**Hand-over: painting robot for a rental fleet**

I visited a firm that rents finishing equipment to job shops. Their customers spray small parts in batches and can't find sprayers. They want a six-axis painting robot arm that goes into a hirer's booth and comes back fit for the next one. Expect 200 a year.

What they need:
- Carry a 5 kg gun with its hoses. The centre of mass lies up to 150 mm ahead of the tool flange and 50 mm off its axis.
- Reach at least 800 mm from the vertical axis to the wrist centre, and turn at least 150° each way at the base.
- Top speeds of 270°/s on the three main axes, 450°/s on the next two and 720°/s on the last, as their spray programs assume.
- Repeat within ±0.1 mm.
- Work in solvent vapour, zone 1 to IEC 60079, with overspray and solvent wipe-downs.
- Be ready to spray within 3 minutes of switching on.
- Weigh 45 kg at most, because two fitters carry it in.
- Keep its axis positions through six months in store. After a knock, a fitter must find zero again on site without instruments.

Given interfaces:
- Steel stand with four M10 threads, 205 mm fore and aft by 230 mm across; upright mounting only.
- Tool flange to ISO 9409-1-31.5-4-M5.
- Single-phase 200 to 230 V, 500 W on average, to a control cabinet outside the booth (quoted separately).
- Dry air at 5 bar. Besides the gun's air, the booth can spare 100 l/min.

Inexperienced hirers will drive it into its end stops, and guns are changed weekly. Repairs are done at the firm's depot with hand tools.

Works cost should stay under €15,000 without the cabinet. We have our own machining, sheet-metal work and assembly, and regular suppliers for castings, forgings, extrusions, mouldings, gears, coatings, rubber and electronics.

**Design reasoning**

**What the brief asks of the joints**

The gun weighs 5 × 9.81 = 49 N. Its centre of mass lies 150 mm past the flange, so every millimetre of wrist length costs torque at five joints. The worst holding case is arm and forearm level. The worst dynamic case is a lift from there, with 90 Nm to spare at J2; a swing about the vertical axis, J1, has all of its 178.

**Keeping vapour away from six motors**

1. *Pressurise the whole arm.* Flameproof motors are the alternative, but they are heavier. One more kilogram on each of two forearm motors, 0.68 m from J2, adds 2 × 9.81 × 0.68 = 13 Nm. That is all the margin J2 has. So ordinary servo motors run inside linked cavities that are flushed, then held above booth pressure.
2. *Purge from the far end.* A 4 mm tube takes air to the forearm's front end, past the motors. It returns through the links and leaves at the pedestal. At 80 l/min for 1.8 minutes, 144 l pass through an estimated 19 l, over seven changes. A flow switch (60 l/min) proves the purge and a 50 Pa switch guards the pressure.
3. *Seal for solvent.* Covers have 1 mm gaskets of expanded PTFE, squeezed to 0.8 mm. Seals with PTFE lips close J1 to J5; J6 relies on its reducer's own seal.

**Link lengths and cable path**

4. *Lengths.* J2 stands 75 mm forward. The upper arm is 400 mm, the J4 line 75 mm off J3, and the wrist centre 410 mm along it. Reach is 75 + 400 + √(410² + 75²) = 892 mm.
5. *Cables inside.* Outside hoses would collect paint and snag. J1 and J4 therefore have hollow reducers with the motor beside the axis. At J2 and J3 the motor lies on the axis with its reducer at the left, and the harness crosses at the right through hollow shafts of 72 and 58 mm bore.
6. *J6 motor in the forearm.* A 78 mm motor in line with J6 would have to start outside the wrist barrel's 43 mm radius. That moves J6's reducer from 52 to 121 mm and J5's lever from 230 to 299 mm: 49 × 0.299 = 14.7 Nm against 14 rated. Instead, a belt and mitre gears cross J5. The price is that J6's motor also turns with J5, which the controller must take off.

**Torque, axis by axis**

| Axis | Motor, total ratio | Must hold | Rated / peak, Nm |
|---|---|---|---|
| J1 | 400 W, 100:1 | no weight | 82 / 178 |
| J2 | 600 W, 120:1 | about 127 | 140 / 217 |
| J3 | 300 W, 100:1 | about 50 | 64 / 107 |
| J4 | 100 W, 79:1 | 12 | 17 / 44 |
| J5 | 100 W, 80:1 | 12 | 14 / 29 |
| J6 | 100 W, 50:1 | 49 × 0.05 = 2.5 | 8 / 23 |

7. *J2 sets the arm's weight.* The gun alone takes 49 × 1.04 = 51 Nm; the rest is an estimate of the links, to be confirmed by weighing.
8. *Strain-wave reducers throughout,* for low backlash and built-in crossed roller bearings. The J1 spur pair comes before its 80:1 stage, so 0.06 mm of tooth play gives 0.06 / 26.25 / 80 × 892 = 0.025 mm at full reach.
9. *Motor speed.* J2 needs 270 / 6 × 120 = 5,400 rpm and J5 needs 450 / 6 × 80 = 6,000 rpm. J6 needs 6,000 rpm, plus 75 while J5 moves.
10. *Bolted joints hold by friction.* At J2's 217 Nm, each of eight M8 screws on Ø42 sees 217 / 0.021 / 8 = 1.3 kN. Tightened to 37 Nm, each holds about 3.5 kN at a friction of 0.15.

**Shells that are also air ducts**

11. *Sand-cast A356-T6.* A billet for the upper arm, 517 × 126 × 171 mm, weighs 30 kg, most of it swarf. Die casting needs 14 dies. At an assumed €40,000 each that is €2,800 per arm in the first year, nearly a fifth of the cost limit. Sand casting asks for 1.2° draft, 2 mm of stock on machined faces, and walls of about 3.4 to 6 mm.
12. *A split elbow fork.* The right fork arm is a separate casting, fitted last, so the elbow goes in sideways and the harness can be threaded. Two dowels put its bearing back on the axis.

**Built for hirers**

13. *Stops.* Urethane buffers stand about a degree past the ranges of J1, J2 and J3. J4 to J6 have no stops; the controller alone limits them.
14. *Zero.* J1 to J5 each have a pair of notches to line up by eye. J6 has one notch, which lines up with the flange's pin hole.
15. *Flange.* It is steel, because its threads are used weekly.
16. *Back-up.* Four AA cells feed the encoders from behind their own cover. At 0.3 mA, 2,500 mAh lasts 8,300 hours. A 0.33 F capacitor bridges a cell change: ten minutes take 0.0003 × 600 = 0.18 C, which lowers it by 0.18 / 0.33 = 0.55 V.

**How the pieces are made**

- Links, pedestal and raised covers: sand cast and milled. Both forearm covers use one casting.
- Gear cases, manifold, conduit block, clamps: 6061, milled.
- Motor adapters, J2 output hub, shoulder cap: 6061, turned, then drilled.
- Spur gears: C45, hobbed, hardened, ground. Hollow shafts, wrist trunnion and J6 cross shaft: C45, turned and ground. Tool flange: C45, turned and blackened.
- Guide tubes and exhaust parts: acetal, turned.
- Brackets and connector panel: galvanised sheet, cut and bent. Plates: aluminium sheet.
- Gaskets: cut sheet of expanded PTFE. Base seal: die-cut foam. Relief spring: stainless wire. Battery board: FR4.
- Bought: motors with brakes and absolute encoders, reducers, bearings, seals, belts, pulleys, mitre gears, valve, switches and connectors.
- Harness: one power and one encoder cable per motor, held on both sides of each joint it crosses. Five lines fill 42% of the J4 tube's 14.5 mm bore.

**Order of assembly**

1. Join motor, adapter and reducer for J2 and J3 on the bench.
2. Build the wrist into the forearm, fit both belt drives, then bolt on the spacer with the J4 reducer.
3. Add the elbow housing, J4 drive, J3 drive and J3 hollow shaft.
4. Put the J2 drive into the upper arm. Bolt the J1 reducer under the turret and lower it into the base.
5. Equip the pedestal and bolt the base on.
6. Set the upper arm between the turret's cheeks. Fit output hub, hollow shaft and J2 encoder.
7. Hang the elbow on the left fork arm. Thread the harness and close the fork.
8. Join connectors, tie and clamp, fit the covers, and test purge and brakes.

For service, the J5 and J6 motors and belts lie behind the forearm covers and the J4 motor behind the elbow cap. A J2 or J3 motor comes out only with its joint taken apart, and the J1 motor downward, with the base off the pedestal.

**Check against the brief**

Not yet in the model that follows are stronger stop pins for J1, the buffered stops that J4 and J5 need, a ketone-resistant material for buffers and base seal, and wider washers or less torque on the A356 castings; they hold up its release.

- Payload: the static table covers J4 to J6. J2's 127 of 140 Nm and J3's 50 of 64 rest on estimates; the links' masses are to be worked out before release, and the margins tested.
- Reach: met, 892 mm against 800. Base turn: met, 170° each way against 150°.
- Speeds: the ratios allow them if the motors run to 6,100 rpm; to be tested.
- Repeatability ±0.1 mm: to be tested.
- Zone 1: to be tested and certified. A purge tube that ended at the forearm's rear, short of the motors, could leave vapour round them. So it passes under J6's motor and ends 15 mm beyond both; the flushing round them has still to be proved. The wrist can't be flushed, as sealed bearings shut it off; it holds only gears, which must be certified without purge. Solvent wipe-downs: to be tested, J6's own seal included. As any hirer may wipe with ketones, which swell FKM, every arm has gaskets of expanded PTFE, soft enough for the cover screws, and seal lips of PTFE; both are to be priced and tried for leaks. Still of FKM are the O-rings at J2, J3 and the spacer, and the skins of the seals' cases; how far ketones reach and swell them is to be tested. Ketones also attack the urethane buffers, and the base seal, which closes the purged space, is of a foam not yet specified: both need a resistant material.
- Ready in 3 minutes: purge takes 1.8 minutes at 80 of the 100 l/min allowed; start-up to be tested.
- Mass: met, 37 kg of 45 by the model.
- Positions in store: about 11 months by the sum above; to be tested with the cabinet's cable unplugged. Zero without instruments: the notches give it by eye; their accuracy is to be tested.
- End stops: J1's pins are too weak. At 270°/s the gun alone, 1.115 m out, brings ½ × 5 × 5.25² = 69 J; stopped in 6 mm, half a pin, that is 11.5 kN on an M6 stud, which shears at about 10 kN in class 8.8. The pins must grow, and the energy at J2 and J3 be worked out, before J1 to J3 are tested. Missed on J4 to J6, which have none. J4 and J5 need buffered stops, which cut J4's 380° to under a full turn. To be worked out are a place for J4's, as elbow and spacer are only 4 mm apart, and the energy that both must take. Will the buyer accept the controller's limit on J6, where only the gun's hoses wind up?
- Stand: met, four 11 mm holes at 205 × 230 mm. Flange: diameters and hole pattern met; its front recess is bored to the standard's 6 mm, as a recess of 3 mm would hold a full-length spigot off the face. The gun adapters are to be tried. Average power of 500 W: to be tested.
- Depot repair: missed for the shrunk-in or pressed bearings and the pressed-on gear wheels, which need heat or a press. Hand tools suffice for the screws; J2 and J3 motor changes are slow and to be tried. So the depot would need ready-pressed spares to bolt in: upper arm, support arm, forearm with the wrist built in, and J1 and J4 reducers with wheels. They cost stock, which the firm has yet to agree to. The wrist trunnion isn't one by itself, as its pressed-on bearing would cover its screws.
- Cost: not shown; the parts are still to be priced against €15,000. Sand castings, three equal 100 W motors and shared covers and brackets serve it.

Weak spots:
- At full stretch J2 has only 217 − 127 = 90 Nm for lifting the load faster.
- The forearm covers clear the motor pulleys by under 2 mm, at an as-cast face; the casting's tolerance is to be set against that gap before release.
- Far forward, the controller must keep the forearm off the pedestal; its limits there are still to be set.
- The back-up cells stay live without purge, so their holder limits the current. The capacitor stays charged too, so it is potted together with a 100 ohm series resistor, which limits it to 6.5 / 100 = 65 mA. The 130 mA of both together is to be certified.
- Bare M8 heads at J2 would press on the aluminium output hub with about 23,000 N / 69 mm² = 330 MPa, over 6061-T6's yield of about 275 MPa. Steel washers of 15 mm bring that down to 23,000 / 113 = 204 MPa. Drive screws that bear on A356, which yields at no more than about 200 MPa, have steel washers too. Bare, J3's M6 heads, tightened to 15 Nm, would press with 12,500 N / 44 mm² = 280 MPa, and the M3 and M4 heads at J1, J4 and J5, at 2 and 4.5 Nm, with 230 to 250 MPa; on washers all press with 160 to 175 MPa. The M5 heads on the spacer, J2's output hub and J1's gear case would press with 9,000 N / 33 mm² = 270 MPa at 9 Nm; washers make it 165 MPa on the spacer and 225 MPa on the other two, which are of 6061. Sand-cast A356-T6 is assured of only about 165 MPa, so the screws on it need wider washers or less torque. At J4 the washers are let into the casting, as the pinion runs 1 mm from the heads. Loss of preload by settling is to be tested at all of these.

design.py (build123d, millimetres) builds the pieces and their assembly, and ends with product, the parts list, where each made piece names the folder of its shop programs. Its other words: bodies: what moves as one, the first standing still; joins: how the copies of a body hold; joints: a tree, each at 0 in the pose drawn; couples: gears, screws, belts and cables; cables: drawn only; order: each copy with the way it comes from, and how far; show: about six seconds of the product at work; stands: false if it is held, hung or bolted down; mounted: what a wall, door or bench holds; part_of: the larger machine; yearly: how many are made in a year; spec: the ratings, loads, sizes and flows of such a product; drives: what moves each axis; tools: tool points with their payload; tolerances: datums, sizes and fits that matter, by piece. Part 1 of 5:

FILE: design.py
import math
from functools import cache
from typing import NamedTuple

from build123d import *


# ---------------------------------------------------------------- skeleton
# Each link has its own frame: x forward, y to the robot's left, z up when all axes stand at zero.
J2_FORWARD, J2_HEIGHT, ARM_LENGTH, J4_OFFSET, FOREARM_LENGTH, FLANGE_REACH = 75, 450, 400, 75, 410, 80
J1, J2, J3, J4, J5, J6 = 47.5, -27.5, -32.5, 0, -48.5, 0

TURRET = Rot(0, 0, J1)
ARM = TURRET * Pos(J2_FORWARD, 0, J2_HEIGHT) * Rot(0, J2, 0)
ELBOW = ARM * Pos(0, 0, ARM_LENGTH) * Rot(0, -J3, 0)
FOREARM = ELBOW * Pos(0, 0, J4_OFFSET) * Rot(J4, 0, 0)
WRIST = FOREARM * Pos(FOREARM_LENGTH, 0, 0) * Rot(0, -J5, 0)
FLANGE = WRIST * Rot(J6, 0, 0)

# ---------------------------------------------------------------- shop sizes
STOCK = 2  # on cast faces that are machined
DRAFT = math.tan(math.radians(1.2))
LEAD_IN = 0.5
FIT = 0.02  # off the diameter of a pilot
SHRINK_FIT = 0.06  # off a bore that grips a large bearing, which makes it P7: the ring goes into the warmed casting, and stays tight when that runs warm
GASKET, SEATED = 1, 0.8  # sheet gaskets, free and squeezed
WASHER = (3.2, 7, 0.5)  # ISO 7089, M3
HEAD_WASHERS = {  # hardened steel under drive screws that would bear on aluminium: bore, diameter, thickness
    "J1 reducer screw": (4.3, 8, 0.5),
    "J1 case screw": (5.3, 9, 1),
    "J2 output screw": (8.4, 15, 1.6),
    "J2 hub screw": (5.3, 9, 1),
    "J3 output screw": (6.4, 12, 1.6),
    "J4 reducer screw": (3.2, 6, 0.5),
    "J5 output screw": (4.3, 8, 0.5),
    "Spacer screw": (5.3, 10, 1),
}
GROOVE = (2.7, 1.55)  # width and depth, for an O-ring of 2
PITCH = {2.5: 0.45, 3: 0.5, 4: 0.7, 5: 0.8, 6: 1, 8: 1.25, 10: 1.5, 16: 2}
CLEARANCE = {2.5: 2.9, 3: 3.4, 4: 4.5, 5: 5.5, 6: 6.6, 8: 9, 10: 11}
HEAD = {2.5: 4.5, 3: 5.5, 4: 7, 5: 8.5, 6: 10, 8: 13, 10: 16}  # ISO 4762
KEY = {2.5: 2, 3: 2.5, 4: 3, 5: 4, 6: 5, 8: 6, 10: 8}
DRILL_POINT = 140


# ---------------------------------------------------------------- faces, outlines and machined features
class Side(NamedTuple):
    """A flat face of a piece: its two axes, and the way out of the metal."""

    origin: Vector
    u: Vector
    v: Vector
    out: Vector

    def at(self, u, v, height=0):
        return self.origin + self.u * u + self.v * v + self.out * height

    def raised(self, height):
        return self._replace(origin=self.at(0, 0, height))

    def flipped(self):
        return self._replace(out=-self.out)

    def place(self, u=0, v=0, height=0):
        return Plane(self.at(u, v, height), x_dir=self.u, z_dir=self.out).location

    def seen_from(self, place):
        """The same face in the coordinates of a piece that stands at place."""
        back = place.inverse()
        move = lambda p: (back * Pos(p)).position
        origin = move(self.origin)
        return Side(origin, *(move(self.origin + w) - origin for w in self[1:]))


def side(way, level):
    """The face that looks along way ("+Y"). Points on it are (y, z), (x, z) or (x, y)."""
    axes = [Vector(1, 0, 0), Vector(0, 1, 0), Vector(0, 0, 1)]
    out = axes.pop("XYZ".index(way[1]))
    return Side(out * level, *axes, out if way[0] == "+" else -out)


def polar(r, angle, centre=(0, 0)):
    return centre[0] + r * math.cos(math.radians(angle)), centre[1] + r * math.sin(math.radians(angle))


def ring(d, count, start=0, centre=(0, 0)):
    return [polar(d / 2, start + 360 * k / count, centre) for k in range(count)]


def grid(us, vs):
    return [(u, v) for u in us for v in vs]


def oblong(u0, u1, v0, v1, r):
    """An outline is a list of circles (u, v, r), anticlockwise, with tangents between them."""
    return [(u0 + r, v0 + r, r), (u1 - r, v0 + r, r), (u1 - r, v1 - r, r), (u0 + r, v1 - r, r)]


def arcs(corners, inset=0):
    """Centre, radius, first angle and sweep of each corner of an outline that is moved in by inset. A negative radius is a hollow corner."""
    if len(corners) == 1:
        return [(corners[0][:2], corners[0][2] - inset, 0, 360)]
    ways = []
    for (u0, v0, r0), (u1, v1, r1) in zip(corners, corners[1:] + corners[:1]):
        ways.append(math.degrees(math.atan2(v1 - v0, u1 - u0) - math.acos((r0 - r1) / math.hypot(u1 - u0, v1 - v0))))
    found = []
    for (u, v, r), first, last in zip(corners, ways[-1:] + ways, ways):
        sweep = (last - first) % 360 if r > 0 else -((first - last) % 360)
        kept = max(r - inset, min(r, 3)) if r > 0 else r - inset
        centre = polar((r - inset - kept) / math.cos(math.radians(sweep / 2)), first + sweep / 2, (u, v))
        found.append((centre, kept, first, sweep))
    return found


def outline(face, corners, inset=0, height=0):
    rounds = arcs(corners, inset)
    if len(rounds) == 1:
        return Wire.make_circle(rounds[0][1], Plane(face.at(*rounds[0][0], height), x_dir=face.u, z_dir=face.out))
    spots = [[face.at(*polar(r, first + sweep * k / 2, centre), height) for k in range(3)] for centre, r, first, sweep in rounds]
    return Wire([edge for a, b in zip(spots, spots[1:] + spots[:1]) for edge in (Edge.make_three_point_arc(*a), Edge.make_line(a[2], b[0]))])


def slab(face, corners, *levels):
    """The body through an outline at several levels, each (height over the face, inset)."""
    return Solid.make_loft([outline(face, corners, inset, height) for height, inset in levels], ruled=True)


def prism(face, corners, low, high, inset=0):
    return Solid.extrude(Face(outline(face, corners, inset, low)), face.out * (high - low))


def drafted(face, corners, low, high, inset=0, draft=DRAFT):
    """A prism that narrows from low to high."""
    return slab(face, corners, (low, inset), (high, inset + draft * abs(high - low)))


def parted(face, corners, low, high, inset=0):
    """A prism that is widest at the face, the mould's parting; inset holds at its low end."""
    widest = inset - DRAFT * abs(low)
    return slab(face, corners, (low, inset), (0, widest), (high, widest + DRAFT * high))


def posts(face, points, r, low, high, draft=0):
    return [drafted(face, [(*p, r)], low, high, draft=draft) for p in points]


def crown(face, rows, half, wall=0, ruled=False):
    """All that lies under a domed roof. rows: (place along u, height in the middle, drop at half to each side)."""
    wires = []
    for u, high, drop in rows:
        a, b, c = (face.at(u, v, high - wall - sag) for v, sag in ((-half, drop), (0, 0), (half, drop)))
        wires.append(Wire([Edge.make_three_point_arc(a, b, c), *Wire.make_polygon([c, face.at(u, half, -40), face.at(u, -half, -40), a], close=False).edges()]))
    return Solid.make_loft(wires, ruled=ruled)


def lathe(points):
    """The body of revolution about z through (diameter, z)."""
    return Solid.revolve(Face(Wire.make_polygon([(d / 2, 0, z) for d, z in points])), 360, Axis.Z)


class Holes(NamedTuple):
    """Drilled holes. tap: (size, depth); ream: depth of an H7 fit; sink: diameter of a countersink."""

    face: Side
    points: list
    d: float
    depth: float
    tap: tuple = ()
    ream: float = 0
    sink: float = 0

    def solids(self):
        wide, deep = self.tap or (self.d, self.ream)
        core = self.d - 0.2 if self.ream else self.d
        steps = [(self.sink, 0.5), (self.sink, 0), (wide, (wide - self.sink) / 2)] if self.sink else [(wide, 0.5)]
        steps += [(wide, -deep), (core, -deep)] if deep else []
        tip = core / 2 / math.tan(math.radians(DRILL_POINT / 2))
        hole = lathe([(0, 0.5), *steps, (core, -self.depth), (0, -self.depth - tip)])
        return [hole.moved(self.face.place(*p)) for p in self.points]


class Bores(NamedTuple):
    """Flat-bottomed bores, from top over the face down to depth under it. A seat is finished to H7 and has a lead-in at the face."""

    face: Side
    points: list
    d: float
    depth: float
    top: float = STOCK + 1
    seat: bool = False

    def solids(self):
        mouth = [(self.d + 2 * LEAD_IN + 0.2, 0.1), (self.d, -LEAD_IN)] if self.seat else []
        wide = mouth[0][0] if mouth else self.d
        bore = lathe([(0, self.top), (wide, self.top), *mouth, (self.d, -self.depth), (0, -self.depth)])
        return [bore.moved(self.face.place(*p)) for p in self.points]


class Pocket(NamedTuple):
    """A milled pocket or facing cut inside an outline, from top over the face down to depth under it."""

    face: Side
    corners: list
    depth: float = 0
    top: float = STOCK + 1
    island: list = ()

    def solids(self):
        holes = [outline(self.face, self.island, 0, -self.depth)] if self.island else []
        return [Solid.extrude(Face(outline(self.face, self.corners, 0, -self.depth), holes), self.face.out * (self.depth + self.top))]


class Screws(NamedTuple):
    """A set of screws: their heads bear on seat."""

    size: float
    length: float
    seat: Side
    points: list
    kind: str = "ISO4762"

    def places(self, frame=Location()):
        return [frame * self.seat.place(*p) for p in self.points]

    def seen_from(self, place):
        return self._replace(seat=self.seat.seen_from(place))

    def clear(self, through):
        sink = 2.24 * self.size + 0.1 if self.kind == "ISO10642" else 0
        return Holes(self.seat, self.points, CLEARANCE[self.size], through + 0.3, sink=sink)

    def sunk(self, top, d=0, under=0):
        """Room for the heads; under: the thickness of a washer that is let in below them."""
        return Bores(self.seat, self.points, d or HEAD[self.size] + 1, under, top)

    def notches(self, corners, top, d):
        """Recesses for the heads, open to the nearest edge of an outline."""
        rim, found = outline(self.seat, corners), []
        for u, v in self.points:
            way = (rim.closest_points(self.seat.at(u, v))[0] - self.seat.at(u, v)).normalized() * d / 2
            found.append(Pocket(self.seat, [(u, v, d / 2), (u + way.dot(self.seat.u), v + way.dot(self.seat.v), d / 2 + 0.5)], 0, top))
        return found

    def tapped(self, grip, through=0):
        """The threads, in a face that lies grip under the heads; through: the wall that they pass."""
        pitch = PITCH[self.size]
        deep = round(through + 2.2 * pitch if through else self.length - grip + 1.6 * pitch, 1)
        return Holes(self.seat.raised(-grip), self.points, self.size - pitch, round(deep + 1.6 * pitch, 1), (self.size, deep))


def zero_mark(face, at, angle, top=0.5):
    """One of the two notches that stand in line when an axis is at zero: it runs from at toward angle."""
    return Pocket(face, [(*at, 1.5), (*polar(7, angle, at), 1.5)], 0.8, top)


def machine(cuts):
    """Takes the machined features out of the part that is being built."""
    add([solid for cut in cuts for solid in cut.solids()], mode=Mode.SUBTRACT)


def edges_over(part, face, height):
    """The edges of the part that lie wholly over a height."""
    return [e for e in part.edges() if min((e @ t - face.origin).dot(face.out) for t in (0, 0.5, 1)) > height]


X, Y, Z = Vector(1, 0, 0), Vector(0, 1, 0), Vector(0, 0, 1)
MIDDLE, FLOOR, CENTRE = side("+Y", 0), side("+Z", 0), [(0, 0)]


# ---------------------------------------------------------------- catalogue sizes of the drives
class Motor(NamedTuple):
    watts: int
    frame: float
    corner: float  # across the cut corners
    pilot: float
    circle: float
    screw: float
    shaft: float
    shaft_length: float
    lengths: tuple  # stator, brake, encoder
    brake_d: float
    encoder_d: float
    grams: tuple  # stator, rotor, brake, encoder


class Reducer(NamedTuple):
    """A strain-wave unit with its crossed roller bearing and its oil seal, greased for life."""

    size: int
    flange_d: float
    flange: float
    body_d: float
    body: float
    pilot_d: float
    pilot: float
    output_d: float
    circle: float  # of the flange's screws
    count: int
    screw: float
    inner_circle: float
    inner_count: int
    inner_screw: float
    shaft: float
    grams: tuple  # housing, output, wave generator


MOTOR_600 = Motor(600, 60, 80, 50, 70, 5, 14, 22, (70, 27, 21), 50, 40, (1100, 390, 330, 80))
MOTOR_400 = Motor(400, 60, 80, 50, 70, 5, 14, 22, (56, 27, 21), 50, 40, (830, 290, 330, 80))
MOTOR_300 = Motor(300, 60, 80, 50, 70, 5, 14, 22, (49, 26, 22), 50, 40, (695, 240, 290, 80))
MOTOR_100 = Motor(100, 40, 48, 30, 46, 4, 8, 16, (41, 21, 16), 38, 32, (270, 70, 130, 40))
MOTOR_FLANGE, MOTOR_PILOT = 6, 2.5
J1_REDUCER = Reducer(25, 115, 22, 90, 22, 85, 6, 0, 102, 12, 4, 77, 16, 4, 38, (620, 700, 280))
J2_REDUCER = Reducer(25, 107, 10, 86, 31, 62.5, 2, 58, 96, 10, 5, 42, 8, 8, 14, (800, 520, 180))
J3_REDUCER = Reducer(20, 93, 10, 72, 23, 50, 2, 45, 82, 8, 5, 32, 8, 6, 14, (600, 250, 130))
J4_REDUCER = Reducer(17, 84, 18, 65, 20, 60, 5, 0, 74, 8, 3, 54, 8, 3, 25, (330, 400, 130))
# The wrist has flat gear sets of size 17, 12.5 long, in housings to the robot maker's drawing; each has an input shaft on two ball bearings.
J5_REDUCER = Reducer(17, 62, 4, 50, 19, 0, 0, 38, 56, 8, 3, 23, 6, 4, 6, (200, 130, 70))
J6_REDUCER = Reducer(17, 70, 22, 0, 0, 38, 3, 40, 64, 8, 3, 29, 3, 4, 6, (290, 110, 60))
INPUT_BEARINGS = {J5_REDUCER: (0, 7.5), J6_REDUCER: (-24, -3)}  # where they begin, from the unit's rear face
OUTPUT_RISE = 2  # of a cup unit's output over its body
J1_MODULE, J1_TEETH, J1_MOTOR_ANGLE = 1.5, (28, 35), 220
J4_MODULE, J4_TEETH, J4_MOTOR_ANGLE = 1, (24, 38), -50.7
J1_CENTRES, J4_CENTRES = J1_MODULE * sum(J1_TEETH) / 2, J4_MODULE * sum(J4_TEETH) / 2
RATIOS = {"J1": 80, "J2": 120, "J3": 100, "J4": 50, "J5": 80, "J6": 50}
ADAPTER = 10

# ---------------------------------------------------------------- pedestal
PED_REAR, PED_FRONT, PED_HALF, PED_TOP, PED_WALL, PED_FLOOR = -160, 100, 100, 120, 5, 6
PED_PLAN = oblong(PED_REAR, PED_FRONT, -PED_HALF, PED_HALF, 6)
FOOT, FOOT_RIGHT, FOOT_LEFT, FEET = 12, -135, 130, ((PED_REAR, -85), (22, PED_FRONT))
BOLT_X = (-125, 80)
FOOT_TOP = 138  # of the base
FLOOR_BOLTS = Screws(10, FOOT - 2, side("+Z", FOOT - 2), grid(BOLT_X, (-115, 115)))  # M10 x 30, drawn down to the floor only
BASE_BOLTS = Screws(10, 35, side("+Z", FOOT_TOP - 1.5), grid(BOLT_X, (-80, 80)))
WELL = [(0, 0, 80), (-112, 42, 10), (-112, -42, 10)]  # the opening between pedestal and base
ACCESS, ACCESS_PLATE, ACCESS_WINDOW, ACCESS_THICK = side("-Y", -104), oblong(-111, 53, 15, 115, 8), oblong(-93, 35, 33, 97, 8), 4
ACCESS_SCREWS = Screws(5, 12, ACCESS.raised(SEATED + ACCESS_THICK), grid((-102, -29, 44), (24, 106)))
CONDUIT, CONDUIT_Z, CONDUIT_THICK = side("-X", PED_REAR - 1), 62, 20
CONDUIT_BLOCK, CONDUIT_WINDOW = oblong(-62, 62, 12, 112, 4), oblong(-42, 42, 32, 92, 8)
CONDUIT_SCREWS = Screws(5, 30, CONDUIT.raised(SEATED + CONDUIT_THICK), grid((-30, 30), (21, 103)) + grid((-53, 53), [CONDUIT_Z]))
EXHAUST_PAD, EXHAUST, EXHAUST_AT, EXHAUST_EARS = side("+Y", 103), side("+Y", 101), (-20, 52), 27
EXHAUST_GRIP = 22
EXHAUST_SCREWS = Screws(5, 30, EXHAUST.raised(SEATED + EXHAUST_GRIP), ring(2 * EXHAUST_EARS, 2, 0, EXHAUST_AT))
SHELF = side("+Z", 16)  # the pads on the floor
PANEL_SHEET = 3
PANEL_SCREWS = Screws(4, 8, SHELF.raised(PANEL_SHEET), grid([-81], (-28, 28)))
MANIFOLD_THICK = 20
MANIFOLD_SCREWS = Screws(4, 30, SHELF.raised(MANIFOLD_THICK), grid([45], (-30, 30)))
BOARD_AT, BOARD_SIZE, BOARD_THICK, BOARD_HOLES = (-38, 43), (50, 30), 1.6, grid((-20.5, 20.5), (-10.5, 10.5))
BOARD_PLUGS = 18  # from the middle to the plug for the cells, and to the plug for the encoders
BOARD_SCREWS = Screws(3, 6, SHELF.raised(BOARD_THICK), [(BOARD_AT[0] + x, BOARD_AT[1] + y) for x, y in BOARD_HOLES])
EARTH_SCREW = Screws(4, 8, SHELF.raised(1), [(-20, -57)])
SHELF_POINTS = PANEL_SCREWS.points + MANIFOLD_SCREWS.points + EARTH_SCREW.points


@cache
def pedestal_skin():
    with BuildPart() as skin:
        add(drafted(FLOOR, PED_PLAN, -STOCK, PED_TOP + STOCK))
        for rear, front in FEET:
            add(drafted(FLOOR, oblong(rear, front, FOOT_RIGHT, FOOT_LEFT, 6), -STOCK, FOOT))
        for pad in (oblong(-118, 60, -108.5, -90, 3), oblong(-145, 25, 90, 107.5, 3), oblong(PED_REAR - 5.5, -150, -67, 67, 3)):
            add(drafted(FLOOR, pad, -STOCK, 117))
    return skin.part


@cache
def pedestal_room():
    with BuildPart() as room:
        add(drafted(FLOOR, PED_PLAN, PED_FLOOR, PED_TOP - 7, PED_WALL))
        add([prism(FLOOR, oblong(x - 12, x + 12 + 20 * (x > 0), y - 12 - 20 * (y < 0), y + 12 + 20 * (y > 0), 10), 93, PED_TOP) for x, y in BASE_BOLTS.points], mode=Mode.SUBTRACT)
        add([prism(ACCESS, ACCESS_WINDOW, -14, -1.5, STOCK), prism(CONDUIT, CONDUIT_WINDOW, -14, -1.5, STOCK), prism(EXHAUST_PAD, oblong(-138, -64, 12, 88, 8), -14, -4.5)])
        add(posts(ACCESS, ACCESS_SCREWS.points, 6.5, -14, 0) + posts(CONDUIT, CONDUIT_SCREWS.points, 6.5, -15, 0) + posts(EXHAUST, EXHAUST_SCREWS.points, 6.5, -14, 0), mode=Mode.SUBTRACT)
        add(posts(FLOOR, SHELF_POINTS, 8, 0, SHELF.origin.Z + STOCK) + posts(FLOOR, BOARD_SCREWS.points, 3.8, 0, SHELF.origin.Z + STOCK), mode=Mode.SUBTRACT)
        add(prism(FLOOR, WELL, 80, PED_TOP + STOCK + 1))
    return room.part


PEDESTAL_CUTS = [
    Pocket(side("-Z", 0), oblong(-180, 115, -150, 145, 10)),
    Holes(side("-Z", 0), FLOOR_BOLTS.points, CLEARANCE[10], FOOT + 0.5),
    Pocket(ACCESS, oblong(-132, 74, FOOT + 0.5, 130, 9), top=6),
    Pocket(ACCESS, ACCESS_WINDOW, 14, 0.5),
    ACCESS_SCREWS.tapped(SEATED + ACCESS_THICK),
    Pocket(CONDUIT, oblong(-80, 80, -15, 130, 10), top=6),
    Pocket(CONDUIT, CONDUIT_WINDOW, 15, 0.5),
    CONDUIT_SCREWS.tapped(SEATED + CONDUIT_THICK),
    Pocket(EXHAUST_PAD, oblong(-158, 38, FOOT + 0.5, 130, 9), top=6),
    Pocket(EXHAUST, oblong(-58, 18, FOOT + 1.5, 91, 6), top=2.5),
    Bores(EXHAUST, [EXHAUST_AT], 26, 14, 0.5, seat=True),
    EXHAUST_SCREWS.tapped(SEATED + EXHAUST_GRIP),
    Pocket(side("+Z", PED_TOP), oblong(-175, 115, -115, 115, 10)),
    BASE_BOLTS.tapped(BASE_BOLTS.seat.origin.Z - PED_TOP),
    FLOOR_BOLTS.sunk(3, 20),
    Bores(SHELF, SHELF_POINTS, 20, 0),
    Bores(SHELF, BOARD_SCREWS.points, 10, 0),
    PANEL_SCREWS.tapped(PANEL_SHEET),
    MANIFOLD_SCREWS.tapped(MANIFOLD_THICK),
    EARTH_SCREW.tapped(1),
    BOARD_SCREWS.tapped(BOARD_THICK),
]


def make_pedestal():
    with BuildPart() as pedestal:
        add(pedestal_skin())
        add(pedestal_room(), mode=Mode.SUBTRACT)
        machine(PEDESTAL_CUTS)
    return pedestal.part


# ---------------------------------------------------------------- base
FOOT_PLAN, FOOT_UNDER, BASE_TOP, TURRET_UNDER, DRUM_R, DRUM_WALL = oblong(-145, 95, -95, 95, 4), 127, 277, 279, 90.5, 5.5
FOOT_PADS = [oblong(-145, -100, 68, 95, 4), oblong(-145, -100, -95, -68, 4), oblong(58, 95, 61, 95, 4), oblong(58, 95, -95, -61, 4)]
BOX_PLAN, BOX_TOP = [(-140, -61, 3), (-30, -76, 3), (-30, 76, 3), (-140, 61, 3)], ((-150, 252), (-20, 275))
BOX_BOSSES = Screws(5, 8, side("+Z", 266), [(-100, 27), (-88, 54), (-103, 51)])
REAR, REAR_PLATE, REAR_WINDOW, REAR_THICK = side("-X", -138.5), oblong(-63, 63, 143, 253, 4), oblong(-47, 47, 156, 240, 8), 3
REAR_SCREWS = Screws(4, 10, REAR.raised(SEATED + REAR_THICK), grid((-56, 56), (150, 246)))
BATTERY, BATTERY_COVER, BATTERY_WINDOW = side("+Y", 91), oblong(-67, 44, 141, 227, 5), oblong(-52, 29, 151, 217, 6)
BATTERY_HOLLOW, BATTERY_WALL = oblong(-62, 39, FOOT_TOP, 222, 6), 7  # the pad is cored from inside
BATTERY_SCREWS = Screws(4, 10, BATTERY.raised(SEATED + 3.5), grid((-61, 38), (147, 221)))
DECK = TURRET_UNDER - J1_REDUCER.flange - J1_REDUCER.body  # the J1 reducer stands on it
DECK_UNDER, J1_SEAL = side("-Z", DECK - 9), (115, 130, 12)
J1_FIXED_SCREWS = Screws(4, 16, DECK_UNDER.raised(HEAD_WASHERS["J1 reducer screw"][2]), ring(J1_REDUCER.inner_circle, J1_REDUCER.inner_count, J1_MOTOR_ANGLE + 180 / J1_REDUCER.inner_count))
J1_CASE_DEPTH, J1_CASE_FLOOR, J1_CASE_R, J1_SCREW_ANGLES, J1_PIN_ANGLES = 26, 7, 51, (72, 144, 216, 288), (84, 276)
J1_CASE_SCREWS = Screws(5, 40, DECK_UNDER.raised(J1_CASE_DEPTH + J1_CASE_FLOOR), [polar(J1_CASE_R, J1_MOTOR_ANGLE + a) for a in J1_SCREW_ANGLES])
J1_CASE_PINS = [polar(J1_CASE_R, J1_MOTOR_ANGLE + a) for a in J1_PIN_ANGLES]  # reamed in one set-up with the reducer's seat: they set the gears' centres
# J1's stop: a pin on the base runs in a ring groove under the turret, and meets a pin in that groove at 171 degrees each way.
J1_STOP_R, J1_STOP_PIN, J1_STOP_GROOVE = 76, (12, 7), (15, 6)  # the pins' diameter and height; the groove's width and depth
BASE_STOP = Screws(6, 10, side("+Z", BASE_TOP), [(-J1_STOP_R, 0)])
BOX_PLUG = Screws(10, 7, side("+Z", 261), [(-118, -32)])  # a spare entry


def box_roof(drop):
    """All that lies over the sloping top of the base's rear box."""
    (x0, z0), (x1, z1) = BOX_TOP
    return Solid.extrude(Face(Wire.make_polygon([(x0, -100, z0 - drop), (x1, -100, z1 - drop), (x1, -100, 300), (x0, -100, 300)])), (0, 200, 0))


@cache
def base_skin():
    with BuildPart() as skin:
        add(drafted(FLOOR, BOX_PLAN, FOOT_TOP - 1, BASE_TOP))
        add(box_roof(0), mode=Mode.SUBTRACT)
        add(drafted(FLOOR, [(0, 0, DRUM_R)], FOOT_TOP - 1, BASE_TOP + STOCK))
        add(drafted(FLOOR, oblong(-69, 46, 55, 94.6, 3), FOOT_TOP - 1, 229))
        add(drafted(FLOOR, FOOT_PLAN, FOOT_UNDER, FOOT_TOP))
        add(slab(FLOOR, [(0, 0, DRUM_R)], (FOOT_TOP - 1, -3.5), (FOOT_TOP + 3, 0.5)))
        add([drafted(FLOOR, pad, FOOT_UNDER, PED_TOP - STOCK) for pad in FOOT_PADS])
        add(posts(FLOOR, BOX_BOSSES.points, 7, 255, BOX_BOSSES.seat.origin.Z, DRAFT))
        add(posts(FLOOR, BOX_PLUG.points, 13, 253, BOX_PLUG.seat.origin.Z, DRAFT))
        add(drafted(FLOOR, [(*p, 6) for p in BOX_BOSSES.points[1:]], 255, BOX_BOSSES.seat.origin.Z - 0.3))
    return skin.part


@cache
def base_room():
    inside = 2 * (DRUM_R - DRUM_WALL)
    with BuildPart() as room:
        add(drafted(FLOOR, [(-125, -52, 6), (-30, -66, 6), (-30, 66, 6), (-125, 52, 6)], FOOT_TOP - 3, BASE_TOP))
        add(box_roof(6), mode=Mode.SUBTRACT)
        add(posts(FLOOR, BOX_BOSSES.points, 7, 251, 270) + posts(REAR, REAR_SCREWS.points, 6, -12, 0), mode=Mode.SUBTRACT)
        add(prism(FLOOR, [(0, 0, 72)], DECK - 11, DECK + 3), mode=Mode.SUBTRACT)
        add(prism(FLOOR, [(0, 0, 80)], BASE_TOP - 24, BASE_TOP), mode=Mode.SUBTRACT)
        add(lathe([(0, FOOT_TOP - 3), (inside, FOOT_TOP - 3), (inside - 3.5, DECK - 10), (inside - 10, DECK - 7), (124, DECK - 7), (116, DECK - 11), (58, DECK - 11), (58, DECK + 3), (100, DECK + 3), (106, DECK),
                   (inside - 12, DECK), (inside - 4.5, DECK + 4), (inside - 5.5, BASE_TOP - 12), (inside - 12, BASE_TOP - 8), (146, BASE_TOP - 8), (140, BASE_TOP - 16), (124, BASE_TOP - 16),
                   (124, BASE_TOP + STOCK + 1), (0, BASE_TOP + STOCK + 1)]))
        add(prism(BATTERY, BATTERY_HOLLOW, -30, -BATTERY_WALL))
        add(posts(BATTERY, BATTERY_SCREWS.points, 5, -10.5, 0), mode=Mode.SUBTRACT)
        add(posts(FLOOR, J1_CASE_SCREWS.points + J1_CASE_PINS, 5.8, DECK - 1, DECK + 2.5), mode=Mode.SUBTRACT)
        add(posts(FLOOR, BASE_STOP.points, 7, BASE_TOP - 15.5, BASE_TOP), mode=Mode.SUBTRACT)
        add(prism(FLOOR, WELL, FOOT_UNDER - 1, FOOT_TOP + 1))
    return room.part


BASE_CUTS = [
    Pocket(side("-Z", PED_TOP), oblong(-160, 110, -110, 110, 10)),
    Holes(side("-Z", PED_TOP), BASE_BOLTS.points, CLEARANCE[10], FOOT_TOP - PED_TOP + 0.5),
    Bores(DECK_UNDER, CENTRE, 126, 0),
    J1_FIXED_SCREWS.clear(12),
    J1_CASE_SCREWS.tapped(J1_CASE_DEPTH + J1_CASE_FLOOR),
    Pocket(side("+Z", BASE_TOP), [(0, 0, 100)]),
    Bores(side("+Z", BASE_TOP), CENTRE, J1_SEAL[1], J1_SEAL[2] + 0.5, 0.5, seat=True),
    Bores(side("+Z", DECK + 3), CENTRE, J1_REDUCER.body_d, 3, 0.5, seat=True),
    Bores(side("+Z", DECK), CENTRE, 62, 10, 0.5),
    Holes(side("+Z", DECK + 2.5), J1_CASE_PINS, 5, 14, ream=13),
    BASE_STOP.tapped(0),
    zero_mark(side("+Z", BASE_TOP), (86, 0), 0),
    BOX_PLUG.tapped(0, through=10),
    BASE_BOLTS.sunk(2.5, 18),
    BOX_BOSSES.tapped(0),
    Pocket(REAR, oblong(-76, 76, FOOT_TOP + 1, 270, 9), top=6),
    Pocket(REAR, REAR_WINDOW, 14, 0.5),
    REAR_SCREWS.tapped(SEATED + REAR_THICK),
    Pocket(BATTERY, oblong(-82, 59, FOOT_TOP + 2, 242, 9), top=5),
    Pocket(BATTERY, BATTERY_WINDOW, BATTERY_WALL + STOCK, 0.5),
    BATTERY_SCREWS.tapped(SEATED + 3.5),
]


def make_base():
    with BuildPart() as base:
        add(base_skin())
        add(base_room(), mode=Mode.SUBTRACT)
        machine(BASE_CUTS)
    return base.part


BATTERY_LID, BATTERY_RISE = BATTERY.raised(SEATED), 13
HOLDER_AT, HOLDER_SIZE, HOLDER_BACK = (-11.5, 184), (58, 63, 12.5), 2.2
HOLDER_SCREWS = Screws(3, 8, BATTERY_LID.raised(-HOLDER_BACK).flipped(), grid([HOLDER_AT[0]], (HOLDER_AT[1] - 15, HOLDER_AT[1] + 15)), "ISO10642")


@cache
def battery_cover_skin():
    with BuildPart() as skin:
        add(drafted(BATTERY_LID, BATTERY_COVER, -STOCK, 4))
        add(Solid.make_loft([outline(BATTERY_LID, BATTERY_COVER, 6 * DRAFT, 4), outline(BATTERY_LID, oblong(-51, 28, 155, 213, 2), 0, BATTERY_RISE)], ruled=True))
    return skin.part


@cache
def battery_cover_room():
    with BuildPart() as room:
        add(slab(BATTERY_LID, BATTERY_WINDOW, (-STOCK - 1, 0), (1, 0.2), (BATTERY_RISE - 5, 8)))
        add(posts(BATTERY_LID, HOLDER_SCREWS.points, 7, BATTERY_RISE, -STOCK - 2, 2 * DRAFT), mode=Mode.SUBTRACT)
    return room.part


BATTERY_COVER_CUTS = [
    Pocket(BATTERY_LID.flipped(), oblong(-80, 57, 128, 240, 10)),
    HOLDER_SCREWS.tapped(HOLDER_BACK),
    *BATTERY_SCREWS.notches(BATTERY_COVER, 9, 9),
    BATTERY_SCREWS.clear(4),
]


def make_battery_cover():
    with BuildPart() as cover:
        add(battery_cover_skin())
        add(battery_cover_room(), mode=Mode.SUBTRACT)
        machine(BATTERY_COVER_CUTS)
    return cover.part


# ---------------------------------------------------------------- turret
J2_AT = (J2_FORWARD, J2_HEIGHT)
CHEEK = [(-46, 306, 6), (56, 310, 10), (*J2_AT, 65), (-53, 358, 10), (-57, 317, 6)]
CHEEK_RIGHT, CHEEK_LEFT, CHEEK_SEAT, CHEEK_FACE, SADDLE_TOP, TURRET_WALL = -72, 92, side("-Y", -95), side("+Y", 128), 373, 5
CHEEK_BEVEL = 11
CONE = [(178, TURRET_UNDER - STOCK), (148, 360), (118, SADDLE_TOP)]
SHOULDER_SCREWS = Screws(4, 16, CHEEK_SEAT.raised(SEATED + 8), [polar(59.5, a, J2_AT) for a in (0, 60, 120)] + [(5, 452), (-57, 357), (-51, 313), (59, 307), (98, 372)])
TRAY = side("-Y", -84)  # the floor of the right cheek
J2_BEARING, J2_SHAFT_FLANGE = (80, 100, 10), (102, 4)
J2_SHAFT_SCREWS = Screws(4, 12, TRAY.raised(J2_SHAFT_FLANGE[1]), ring(92, 6, 30, J2_AT))
CHEEK_LEAN, CLAMP_SPAN, CLAMP_THICK, CLAMP_PAD = 58, 68, 9, TRAY.raised(9)
TURRET_CLAMP_AT = polar(-72, CHEEK_LEAN, J2_AT)
TURRET_CLAMP_SCREWS = Screws(4, 16, CLAMP_PAD.raised(CLAMP_THICK), ring(CLAMP_SPAN, 2, CHEEK_LEAN + 90, TURRET_CLAMP_AT))
TURRET_EARTH = Screws(4, 8, CLAMP_PAD.raised(1), [polar(47, CHEEK_LEAN - 90, TURRET_CLAMP_AT)])
CLAMP_PAD_ENDS = TURRET_CLAMP_SCREWS.points[:1] + TURRET_EARTH.points
CAP_D, CAP_THICK, PLUG_D, PLUG_FLANGE = 88, 6, 66, 12
PLUG_SEAT = CHEEK_FACE.raised(-CAP_THICK - SEATED - PLUG_FLANGE)
CAP_SCREWS = Screws(4, 10, CHEEK_FACE.raised(-3.5), ring(76, 4, 77, J2_AT))
PLUG_SCREWS = Screws(5, 16, PLUG_SEAT.raised(6.5), [polar(38, 77 + 90 * k + a, J2_AT) for k in range(4) for a in (28, 62)])
J1_OUTPUT_SCREWS = Screws(4, 30, side("-Z", TURRET_UNDER - J1_REDUCER.flange), ring(J1_REDUCER.circle, J1_REDUCER.count, 15))
J1_TUBE_SEAT, J1_TUBE = side("-Z", TURRET_UNDER + 14), (28, 25)
J1_TUBE_SCREWS = Screws(3, 8, J1_TUBE_SEAT.raised(3), ring(40, 3))
TURRET_STOP = Screws(6, 10, side("-Z", TURRET_UNDER + J1_STOP_GROOVE[1]), [(J1_STOP_R, 0)])
# J2's buffers: two on the saddle and one on its front slope, each a degree past the end of the range.
STOP_PAD, STOP_PADS = (20, 15), Screws(6, 8, side("+Z", SADDLE_TOP), grid([-25], (-32, 32)))
SADDLE_NOSE, SLOPE_ANGLE = (41, SADDLE_TOP - 9), 50
SLOPE = Side(Vector(SADDLE_NOSE[0], 0, SADDLE_NOSE[1]), X.rotate(Axis.Y, SLOPE_ANGLE), Y, Z.rotate(Axis.Y, SLOPE_ANGLE)).raised(9)
FRONT_PAD, FRONT_STOP = (20, 8), Screws(6, 8, SLOPE, [(32, 0)])
LUG_TOP, LUG_END = 518, 108


def shoulder_gap(grown=0):
    """The room in which the upper arm swings."""
    shape = [(-150, SADDLE_TOP + 6, 6), (*SADDLE_NOSE, -9), (110, 305, 6), (190, 305, 6), (190, 560, 6), (-150, 560, 6)]
    return prism(MIDDLE, shape, CHEEK_RIGHT - grown, CHEEK_LEFT + grown, -grown)


@cache
def turret_skin():
    seat, face = -CHEEK_SEAT.origin.Y + STOCK, CHEEK_FACE.origin.Y
    with BuildPart() as skin:
        add(slab(MIDDLE, CHEEK, (-seat, 0), (0, -seat * DRAFT), (CHEEK_LEFT + 8, 0.1), (face, CHEEK_BEVEL)))
        fillet(edges_over(skin, CHEEK_FACE, -0.1), 2.5)
        add(parted(MIDDLE, oblong(J2_FORWARD - 8, J2_FORWARD + 8, 505, LUG_TOP, 2), -seat, LUG_END))
        add(lathe([(0, CONE[0][1]), *CONE, (0, SADDLE_TOP)]))
        add(shoulder_gap(), mode=Mode.SUBTRACT)
    return skin.part


@cache
def turret_room():
    floor = TURRET_UNDER + 14
    with BuildPart() as room:
        add(slab(MIDDLE, CHEEK, (CHEEK_SEAT.origin.Y - STOCK - 1, TURRET_WALL), (0, TURRET_WALL - 2), (CHEEK_LEFT + 8, TURRET_WALL), (CHEEK_FACE.origin.Y - TURRET_WALL, CHEEK_BEVEL + 3)))
        add(prism(MIDDLE, [(*J2_AT, 50), (*polar(15, CHEEK_LEAN, J2_AT), 62)], CHEEK_LEFT, 130), mode=Mode.SUBTRACT)
        add(prism(MIDDLE, [(*J2_AT, 68)], TRAY.origin.Y - STOCK, CHEEK_RIGHT), mode=Mode.SUBTRACT)
        add(lathe([(0, floor + 10), (54, floor + 10), (72, floor), (118, floor), (130, floor - 3), (157, floor - 3), (161, floor + 1), (139, 357), (117, SADDLE_TOP - 6.5), (0, SADDLE_TOP - 6.5)]))
        add(shoulder_gap(TURRET_WALL + 0.5), mode=Mode.SUBTRACT)
        add(posts(CHEEK_SEAT, SHOULDER_SCREWS.points, 5.5, -18, STOCK + 2), mode=Mode.SUBTRACT)
        add(prism(CLAMP_PAD, [(*p, 6) for p in CLAMP_PAD_ENDS], -16, STOCK), mode=Mode.SUBTRACT)
        add(posts(FLOOR, STOP_PADS.points, 7, SADDLE_TOP - 16, SADDLE_TOP), mode=Mode.SUBTRACT)
        add(posts(SLOPE, FRONT_STOP.points, 7, -15, 0) + posts(FLOOR, TURRET_STOP.points, 7, TURRET_UNDER, floor + 9), mode=Mode.SUBTRACT)
        add(prism(MIDDLE, [(*J2_AT, J2_BEARING[0] / 2 - STOCK)], TRAY.origin.Y - STOCK - 2, CHEEK_RIGHT + 1))
    return room.part


TURRET_CUTS = [
    Pocket(side("-Z", TURRET_UNDER), [(0, 0, 100)]),
    Bores(side("-Z", TURRET_UNDER), CENTRE, J1_REDUCER.pilot_d, J1_REDUCER.pilot + 0.5, 0.5, seat=True),
    Bores(J1_TUBE_SEAT, CENTRE, 50, 0, 8),
    Bores(J1_TUBE_SEAT, CENTRE, J1_TUBE[0], 11, 0.5, seat=True),
    Pocket(side("-Z", TURRET_UNDER), [(0, 0, J1_STOP_R + J1_STOP_GROOVE[0] / 2)], J1_STOP_GROOVE[1], 0.5, [(0, 0, J1_STOP_R - J1_STOP_GROOVE[0] / 2)]),
    zero_mark(side("-Z", TURRET_UNDER), (87.5, 0), 0),
    TURRET_STOP.tapped(0),
    J1_OUTPUT_SCREWS.tapped(J1_REDUCER.flange),
    J1_TUBE_SCREWS.tapped(3),
    Bores(CHEEK_FACE, [J2_AT], CAP_D + 1, CAP_THICK + SEATED + PLUG_FLANGE, 0.5),
    Bores(PLUG_SEAT, [J2_AT], PLUG_D, 18, 0.5, seat=True),
    PLUG_SCREWS.tapped(6.5),
    zero_mark(side("+Y", LUG_END), (J2_FORWARD, LUG_TOP - 1), 90),
    Pocket(CHEEK_SEAT, oblong(-80, 155, 290, 535, 10)),
    Bores(TRAY, [J2_AT], J2_SHAFT_FLANGE[0] + 2, 0),
    Bores(TRAY, [J2_AT], J2_BEARING[0], 13, 0.5, seat=True),
    Pocket(CLAMP_PAD, [(*p, 8.5) for p in CLAMP_PAD_ENDS]),
    J2_SHAFT_SCREWS.tapped(J2_SHAFT_FLANGE[1]),
    TURRET_CLAMP_SCREWS.tapped(CLAMP_THICK),
    TURRET_EARTH.tapped(1),
    SHOULDER_SCREWS.tapped(SEATED + 8),
    STOP_PADS.tapped(0),
    FRONT_STOP.tapped(0),
]


def make_turret():
    with BuildPart() as turret:
        add(turret_skin())
        add(turret_room(), mode=Mode.SUBTRACT)
        machine(TURRET_CUTS)
    return turret.part


SHOULDER_LID, COVER_WALL = CHEEK_SEAT.raised(SEATED), 4
SHOULDER_ALONG = Side(SHOULDER_LID.at(*J2_AT), Vector(1, 0, 0).rotate(Axis.Y, -CHEEK_LEAN), Vector(0, 0, 1).rotate(Axis.Y, -CHEEK_LEAN), SHOULDER_LID.out)
SHOULDER_CROWN = [(-215, 17, 7), (-70, 22, 7), (80, 17, 7)]


@cache
def shoulder_cover_skin():
    with BuildPart() as skin:
        add(drafted(SHOULDER_LID, CHEEK, -STOCK, 30, draft=2 * DRAFT))
        add(crown(SHOULDER_ALONG, SHOULDER_CROWN, 90), mode=Mode.INTERSECT)
        fillet(edges_over(skin, SHOULDER_LID, 8), 2.5)
        add(drafted(SHOULDER_LID, oblong(J2_FORWARD - 8, J2_FORWARD + 8, 508, LUG_TOP, 2), -STOCK, 9))
    return skin.part


@cache
def shoulder_cover_room():
    with BuildPart() as room:
        add(drafted(SHOULDER_LID, CHEEK, -STOCK - 1, 30, 5, 2 * DRAFT))
        add(crown(SHOULDER_ALONG, SHOULDER_CROWN, 90, COVER_WALL), mode=Mode.INTERSECT)
        add(posts(SHOULDER_LID, SHOULDER_SCREWS.points, 9, 25, -STOCK - 2, 2 * DRAFT), mode=Mode.SUBTRACT)
    return room.part


SHOULDER_COVER_CUTS = [Pocket(SHOULDER_LID.flipped(), oblong(-80, 155, 285, 535, 10)), *SHOULDER_SCREWS.notches(CHEEK, 13, 10.5), SHOULDER_SCREWS.clear(8)]


def make_shoulder_cover():
    with BuildPart() as cover:
        add(shoulder_cover_skin())
        add(shoulder_cover_room(), mode=Mode.SUBTRACT)
        machine(SHOULDER_COVER_CUTS)
    return cover.part


# ---------------------------------------------------------------- upper arm
J3_AT = (0, ARM_LENGTH)
HUB_R, HUB_RIGHT, HUB_LEFT, ARM_WALL = 61.5, side("-Y", -69), side("+Y", 89), 4.5
ARM_SECTION = [(-36, -52, 10), (32, -52, 10), (42, -33, 16), (-88, 3, 150), (42, 39, 16), (32, 58, 10), (-36, 58, 10), (-47.5, 46, 10), (-47, 0, 12), (-47.5, -40, 10)]
FORK = [(-51, 181, 7), (-6, 236, 60), (52, 202, 7), (*J3_AT, 49)]
FORK_GAP, SUPPORT_SEAT, COVER_SEAT, SUPPORT_TOP = 56, side("-Y", -68), side("+Y", 102), 288
FORK_SWEEP = 155  # the root of the fork is one arc that clears the elbow
ROOT_RELIEF = [(44, 272, 3), (63, 215, 3), (90, 215, 3), (90, 272, 3)]  # lets the spacer's corners turn with the arm folded
ARM_COVER_SCREWS = Screws(4, 12, COVER_SEAT.raised(SEATED + 5), [(52, 203), (9, 184), (-51, 181), (-48, 298), (48, 298), *[polar(43.5, a, J3_AT) for a in (5, 90, 175)]])
SUPPORT_GRIP = 17
SUPPORT_SCREWS = Screws(5, 25, SUPPORT_SEAT.raised(SUPPORT_GRIP), [(47, 271), (51, 203), (-50, 183), (-48, 253)])
SUPPORT_PINS, SUPPORT_WINDOW = [(50.5, 237), (-50.5, 218)], oblong(-42, 42, 194, 238, 9)
J2_OUTPUT = side("+Y", 90)
J2_FLANGE = J2_OUTPUT.raised(-OUTPUT_RISE - J2_REDUCER.body)
J2_MOTOR_FACE = J2_FLANGE.raised(-J2_REDUCER.flange - ADAPTER)
J2_WEB = 16
HUB_CORE = 96  # the reducer's seat as cast: its stock is the way from the risers to the web
J2_FIXED_SCREWS = Screws(5, 30, J2_FLANGE, ring(J2_REDUCER.circle, J2_REDUCER.count))
J2_OUTPUT_SCREWS = Screws(8, 25, J2_OUTPUT.raised(10 + HEAD_WASHERS["J2 output screw"][2]), ring(J2_REDUCER.inner_circle, J2_REDUCER.inner_count, 0, J2_AT))
J3_OUTPUT = side("+Y", 96)
J3_OUTPUT_SCREWS = Screws(6, 16, COVER_SEAT.raised(HEAD_WASHERS["J3 output screw"][2]), ring(J3_REDUCER.inner_circle, J3_REDUCER.inner_count, 0, J3_AT))
J3_SEAL, J3_CUP_DEPTH, SEAL_WIDTH = (72, 88, 8), 21, 8
J2_POCKET_SEAL = (J2_REDUCER.body_d, J2_REDUCER.flange_d, SEAL_WIDTH)  # keeps paint out of the ring round the reducer
ARM_PAD = Screws(5, 8, side("+Y", 75.5), grid((-29, 29), [93]))
RIB, RIB_Z = side("-Y", -22), 204  # carries the harness clamp

ARM_CLAMP_SCREWS = Screws(4, 16, RIB.raised(CLAMP_THICK), grid((-CLAMP_SPAN / 2, CLAMP_SPAN / 2), [RIB_Z]))


def elbow_gap(grown=0):
    """The room in which the elbow swings."""
    swing = prism(MIDDLE, [(*J3_AT, FORK_SWEEP)], -FORK_GAP - grown, FORK_GAP + grown, -grown)
    return swing.fuse(prism(MIDDLE, oblong(-100, 100, SUPPORT_TOP, 480, 5), -110, 0, -grown), prism(MIDDLE, ROOT_RELIEF, -42 - grown, 42 + grown, -grown))


@cache
def upper_arm_skin():
    right, left = SUPPORT_SEAT.origin.Y - STOCK, COVER_SEAT.origin.Y + STOCK
    with BuildPart() as skin:
        add(slab(FLOOR, ARM_SECTION, (0, 0.5), (110, -1.5), (275, 1)))
        add(slab(MIDDLE, FORK, (right, -0.7), (0, -left * DRAFT), (left, 0)))
        add(Solid.make_loft([outline(MIDDLE, [(-45, 76, 8), (-6, 76, 8), (45, 190, 8), (-45, 194, 8)], 0, 45), outline(MIDDLE, oblong(-51, 50, 184, 198, 6), 0, 97)], ruled=True))
        add(slab(MIDDLE, [(*J3_AT, 54.5)], (50, 0), (80, 0.7), (88, 7)))
        add(elbow_gap(), mode=Mode.SUBTRACT)
        add(parted(MIDDLE, [(0, 0, HUB_R)], HUB_RIGHT.origin.Y - STOCK, HUB_LEFT.origin.Y + STOCK))
        add(drafted(ARM_PAD.seat, [(*p, 8) for p in ARM_PAD.points], -10.5, 0))
    return skin.part


@cache
def upper_arm_room():
    wall, left = J2_MOTOR_FACE.origin.Y, COVER_SEAT.origin.Y + STOCK + 1
    with BuildPart() as room:
        add(slab(FLOOR, ARM_SECTION, (20, ARM_WALL + 0.2), (110, ARM_WALL - 1.5), (200, ARM_WALL - 0.3)))
        add(prism(MIDDLE, [(0, 0, HUB_R - 1)], wall - J2_WEB, 90), mode=Mode.SUBTRACT)
        add(prism(MIDDLE, [(0, 0, HUB_R - 1)], -70, -48), mode=Mode.SUBTRACT)
        add(slab(MIDDLE, FORK, (SUPPORT_SEAT.origin.Y + 6, ARM_WALL - 0.7), (0, ARM_WALL - 2), (left, ARM_WALL + 0.3)))
        add(Solid.make_loft([outline(MIDDLE, [(-42, 98, 5), (-1, 98, 5), (42, 195, 5), (-42, 195, 5)], 0, 49), outline(MIDDLE, oblong(-46, 44, 184, 200, 5), 0, 91)], ruled=True))
        add(elbow_gap(ARM_WALL + 0.5), mode=Mode.SUBTRACT)
        add(prism(MIDDLE, [(*J3_AT, FORK_SWEEP)], SUPPORT_SEAT.origin.Y, -FORK_GAP, -ARM_WALL - 0.5), mode=Mode.SUBTRACT)  # the tongue under the support arm is solid
        add(prism(MIDDLE, [(*J3_AT, 52)], 50, left + 1), mode=Mode.SUBTRACT)
        add(posts(SUPPORT_SEAT, SUPPORT_SCREWS.points + SUPPORT_PINS, 6.5, -16, 0), mode=Mode.SUBTRACT)
        add(posts(COVER_SEAT, ARM_COVER_SCREWS.points[:5], 5.5, -14, STOCK + 2), mode=Mode.SUBTRACT)
        add(posts(ARM_PAD.seat, ARM_PAD.points, 6, -15, 0), mode=Mode.SUBTRACT)
        add(prism(RIB, oblong(-70, 70, RIB_Z - 6, RIB_Z + 6, 3), -8, STOCK), mode=Mode.SUBTRACT)
        add(prism(SUPPORT_SEAT, SUPPORT_WINDOW, -20, STOCK + 1))
        hub = [(0, -72), (94, -72), (94, -48), (2 * HUB_R - 9, -48), (2 * HUB_R - 9, wall - J2_WEB), (77, wall - J2_WEB), (77, wall + STOCK), (HUB_CORE, wall + STOCK), (HUB_CORE, 92), (0, 92)]
        add(lathe(hub).moved(MIDDLE.place()))
    return room.part


@cache
def j3_cup_room():
    """The cored cup of the left fork arm, which takes the J3 reducer."""
    return lathe([(0, 50), (92, 50), (92, 74), (74, 76), (74, 91), (0, 91)]).moved(MIDDLE.place(*J3_AT))


UPPER_ARM_CUTS = [
    Pocket(COVER_SEAT, oblong(-72, 72, 160, 465, 10)),
    Pocket(HUB_LEFT, [(0, 0, HUB_R + 12)]),
    Bores(HUB_LEFT, CENTRE, J2_REDUCER.flange_d, HUB_LEFT.origin.Y - J2_MOTOR_FACE.origin.Y, 0.5, seat=True),
    Bores(J2_MOTOR_FACE, CENTRE, MOTOR_600.corner + 2, J2_WEB + 1, 0.5),
    zero_mark(HUB_LEFT, (0, HUB_R - 2.5), 90),
    J2_FIXED_SCREWS.tapped(J2_REDUCER.flange + ADAPTER),
    ARM_COVER_SCREWS.tapped(SEATED + 5),
    J3_OUTPUT_SCREWS.clear(12),
    ARM_PAD.tapped(0),
    Pocket(SUPPORT_SEAT, oblong(-72, 72, 160, 300, 10)),
    Pocket(HUB_RIGHT, [(0, 0, HUB_R + 12)]),
    Bores(HUB_RIGHT, CENTRE, J2_BEARING[1] - SHRINK_FIT, SEAL_WIDTH + J2_BEARING[2], 0.5, seat=True),
    Bores(side("-Y", FORK_GAP), [J3_AT], J3_REDUCER.flange_d + 3, J3_CUP_DEPTH + 0.5, 0.5, seat=True),
    Bores(side("-Y", FORK_GAP + J3_CUP_DEPTH + 0.5), [J3_AT], J3_SEAL[1], J3_SEAL[2], 0.5, seat=True),
    Bores(side("-Y", FORK_GAP + J3_CUP_DEPTH + J3_SEAL[2]), [J3_AT], J3_REDUCER.body_d + 6, 9.5, 0.5),
    Bores(J3_OUTPUT.flipped().raised(1.5), [J3_AT], J3_REDUCER.output_d, 1.5, 0.5, seat=True),
    zero_mark(side("-Y", FORK_GAP), (0, ARM_LENGTH + 52), 90, 1.5),
    SUPPORT_SCREWS.tapped(SUPPORT_GRIP),
    Holes(SUPPORT_SEAT, SUPPORT_PINS, 5, 10, ream=8.5),
    Pocket(RIB, oblong(-41, 41, RIB_Z - 8.5, RIB_Z + 8.5, 6.5)),
    ARM_CLAMP_SCREWS.tapped(CLAMP_THICK, through=8),
]


def make_upper_arm():
    with BuildPart() as arm:
        add(upper_arm_skin())
        add(upper_arm_room(), mode=Mode.SUBTRACT)
        add(j3_cup_room(), mode=Mode.SUBTRACT)
        machine(UPPER_ARM_CUTS)
    return arm.part


def along_arm(face):
    return face._replace(u=face.v, v=face.u)


ARM_LID, ARM_CROWN = COVER_SEAT.raised(SEATED), [(160, 16, 9), (260, 19, 9), (360, 19, 9), (460, 13.5, 9)]


@cache
def arm_cover_skin():
    with BuildPart() as skin:
        add(drafted(ARM_LID, FORK, -STOCK, 25, draft=2 * DRAFT))
        add(crown(along_arm(ARM_LID), ARM_CROWN, 66), mode=Mode.INTERSECT)
        fillet(edges_over(skin, ARM_LID, 5), 4.5)
    return skin.part


@cache
def arm_cover_room():
    with BuildPart() as room:
        add(drafted(ARM_LID, FORK, -STOCK - 1, 25, 5, 2 * DRAFT))
        add(crown(along_arm(ARM_LID), ARM_CROWN, 66, COVER_WALL), mode=Mode.INTERSECT)
        add(posts(ARM_LID, ARM_COVER_SCREWS.points, 9, 22, -STOCK - 2, 2 * DRAFT), mode=Mode.SUBTRACT)
    return room.part


ARM_COVER_CUTS = [Pocket(ARM_LID.flipped(), oblong(-72, 72, 160, 465, 10)), *ARM_COVER_SCREWS.notches(FORK, 14, 10.5), ARM_COVER_SCREWS.clear(5)]


def make_arm_cover():
    with BuildPart() as cover:
        add(arm_cover_skin())
        add(arm_cover_room(), mode=Mode.SUBTRACT)
        machine(ARM_COVER_CUTS)
    return cover.part


# The support arm is bolted metal to metal; its gasket lies in a recess round the window.
SUPPORT_LID, SUPPORT_BOSS, J3_BEARING = SUPPORT_SEAT, side("+Y", -FORK_GAP), (65, 85, 10)
SUPPORT_RECESS = [(u, v, r + 4) for u, v, r in SUPPORT_WINDOW]
SUPPORT_CROWN = [(160, 31, 7), (230, 36, 7), (290, 36, 7), (370, 32, 7), (460, 26, 7)]


@cache
def support_arm_skin():
    with BuildPart() as skin:
        add(slab(SUPPORT_LID, FORK, (-STOCK, 0), (40, 3)))
        add(crown(along_arm(SUPPORT_LID), SUPPORT_CROWN, 66), mode=Mode.INTERSECT)
        fillet(edges_over(skin, SUPPORT_LID, 12), 4.5)
        add(drafted(SUPPORT_LID, [(*J3_AT, 48.5)], -STOCK, SUPPORT_LID.origin.Y + FORK_GAP - STOCK))
    return skin.part
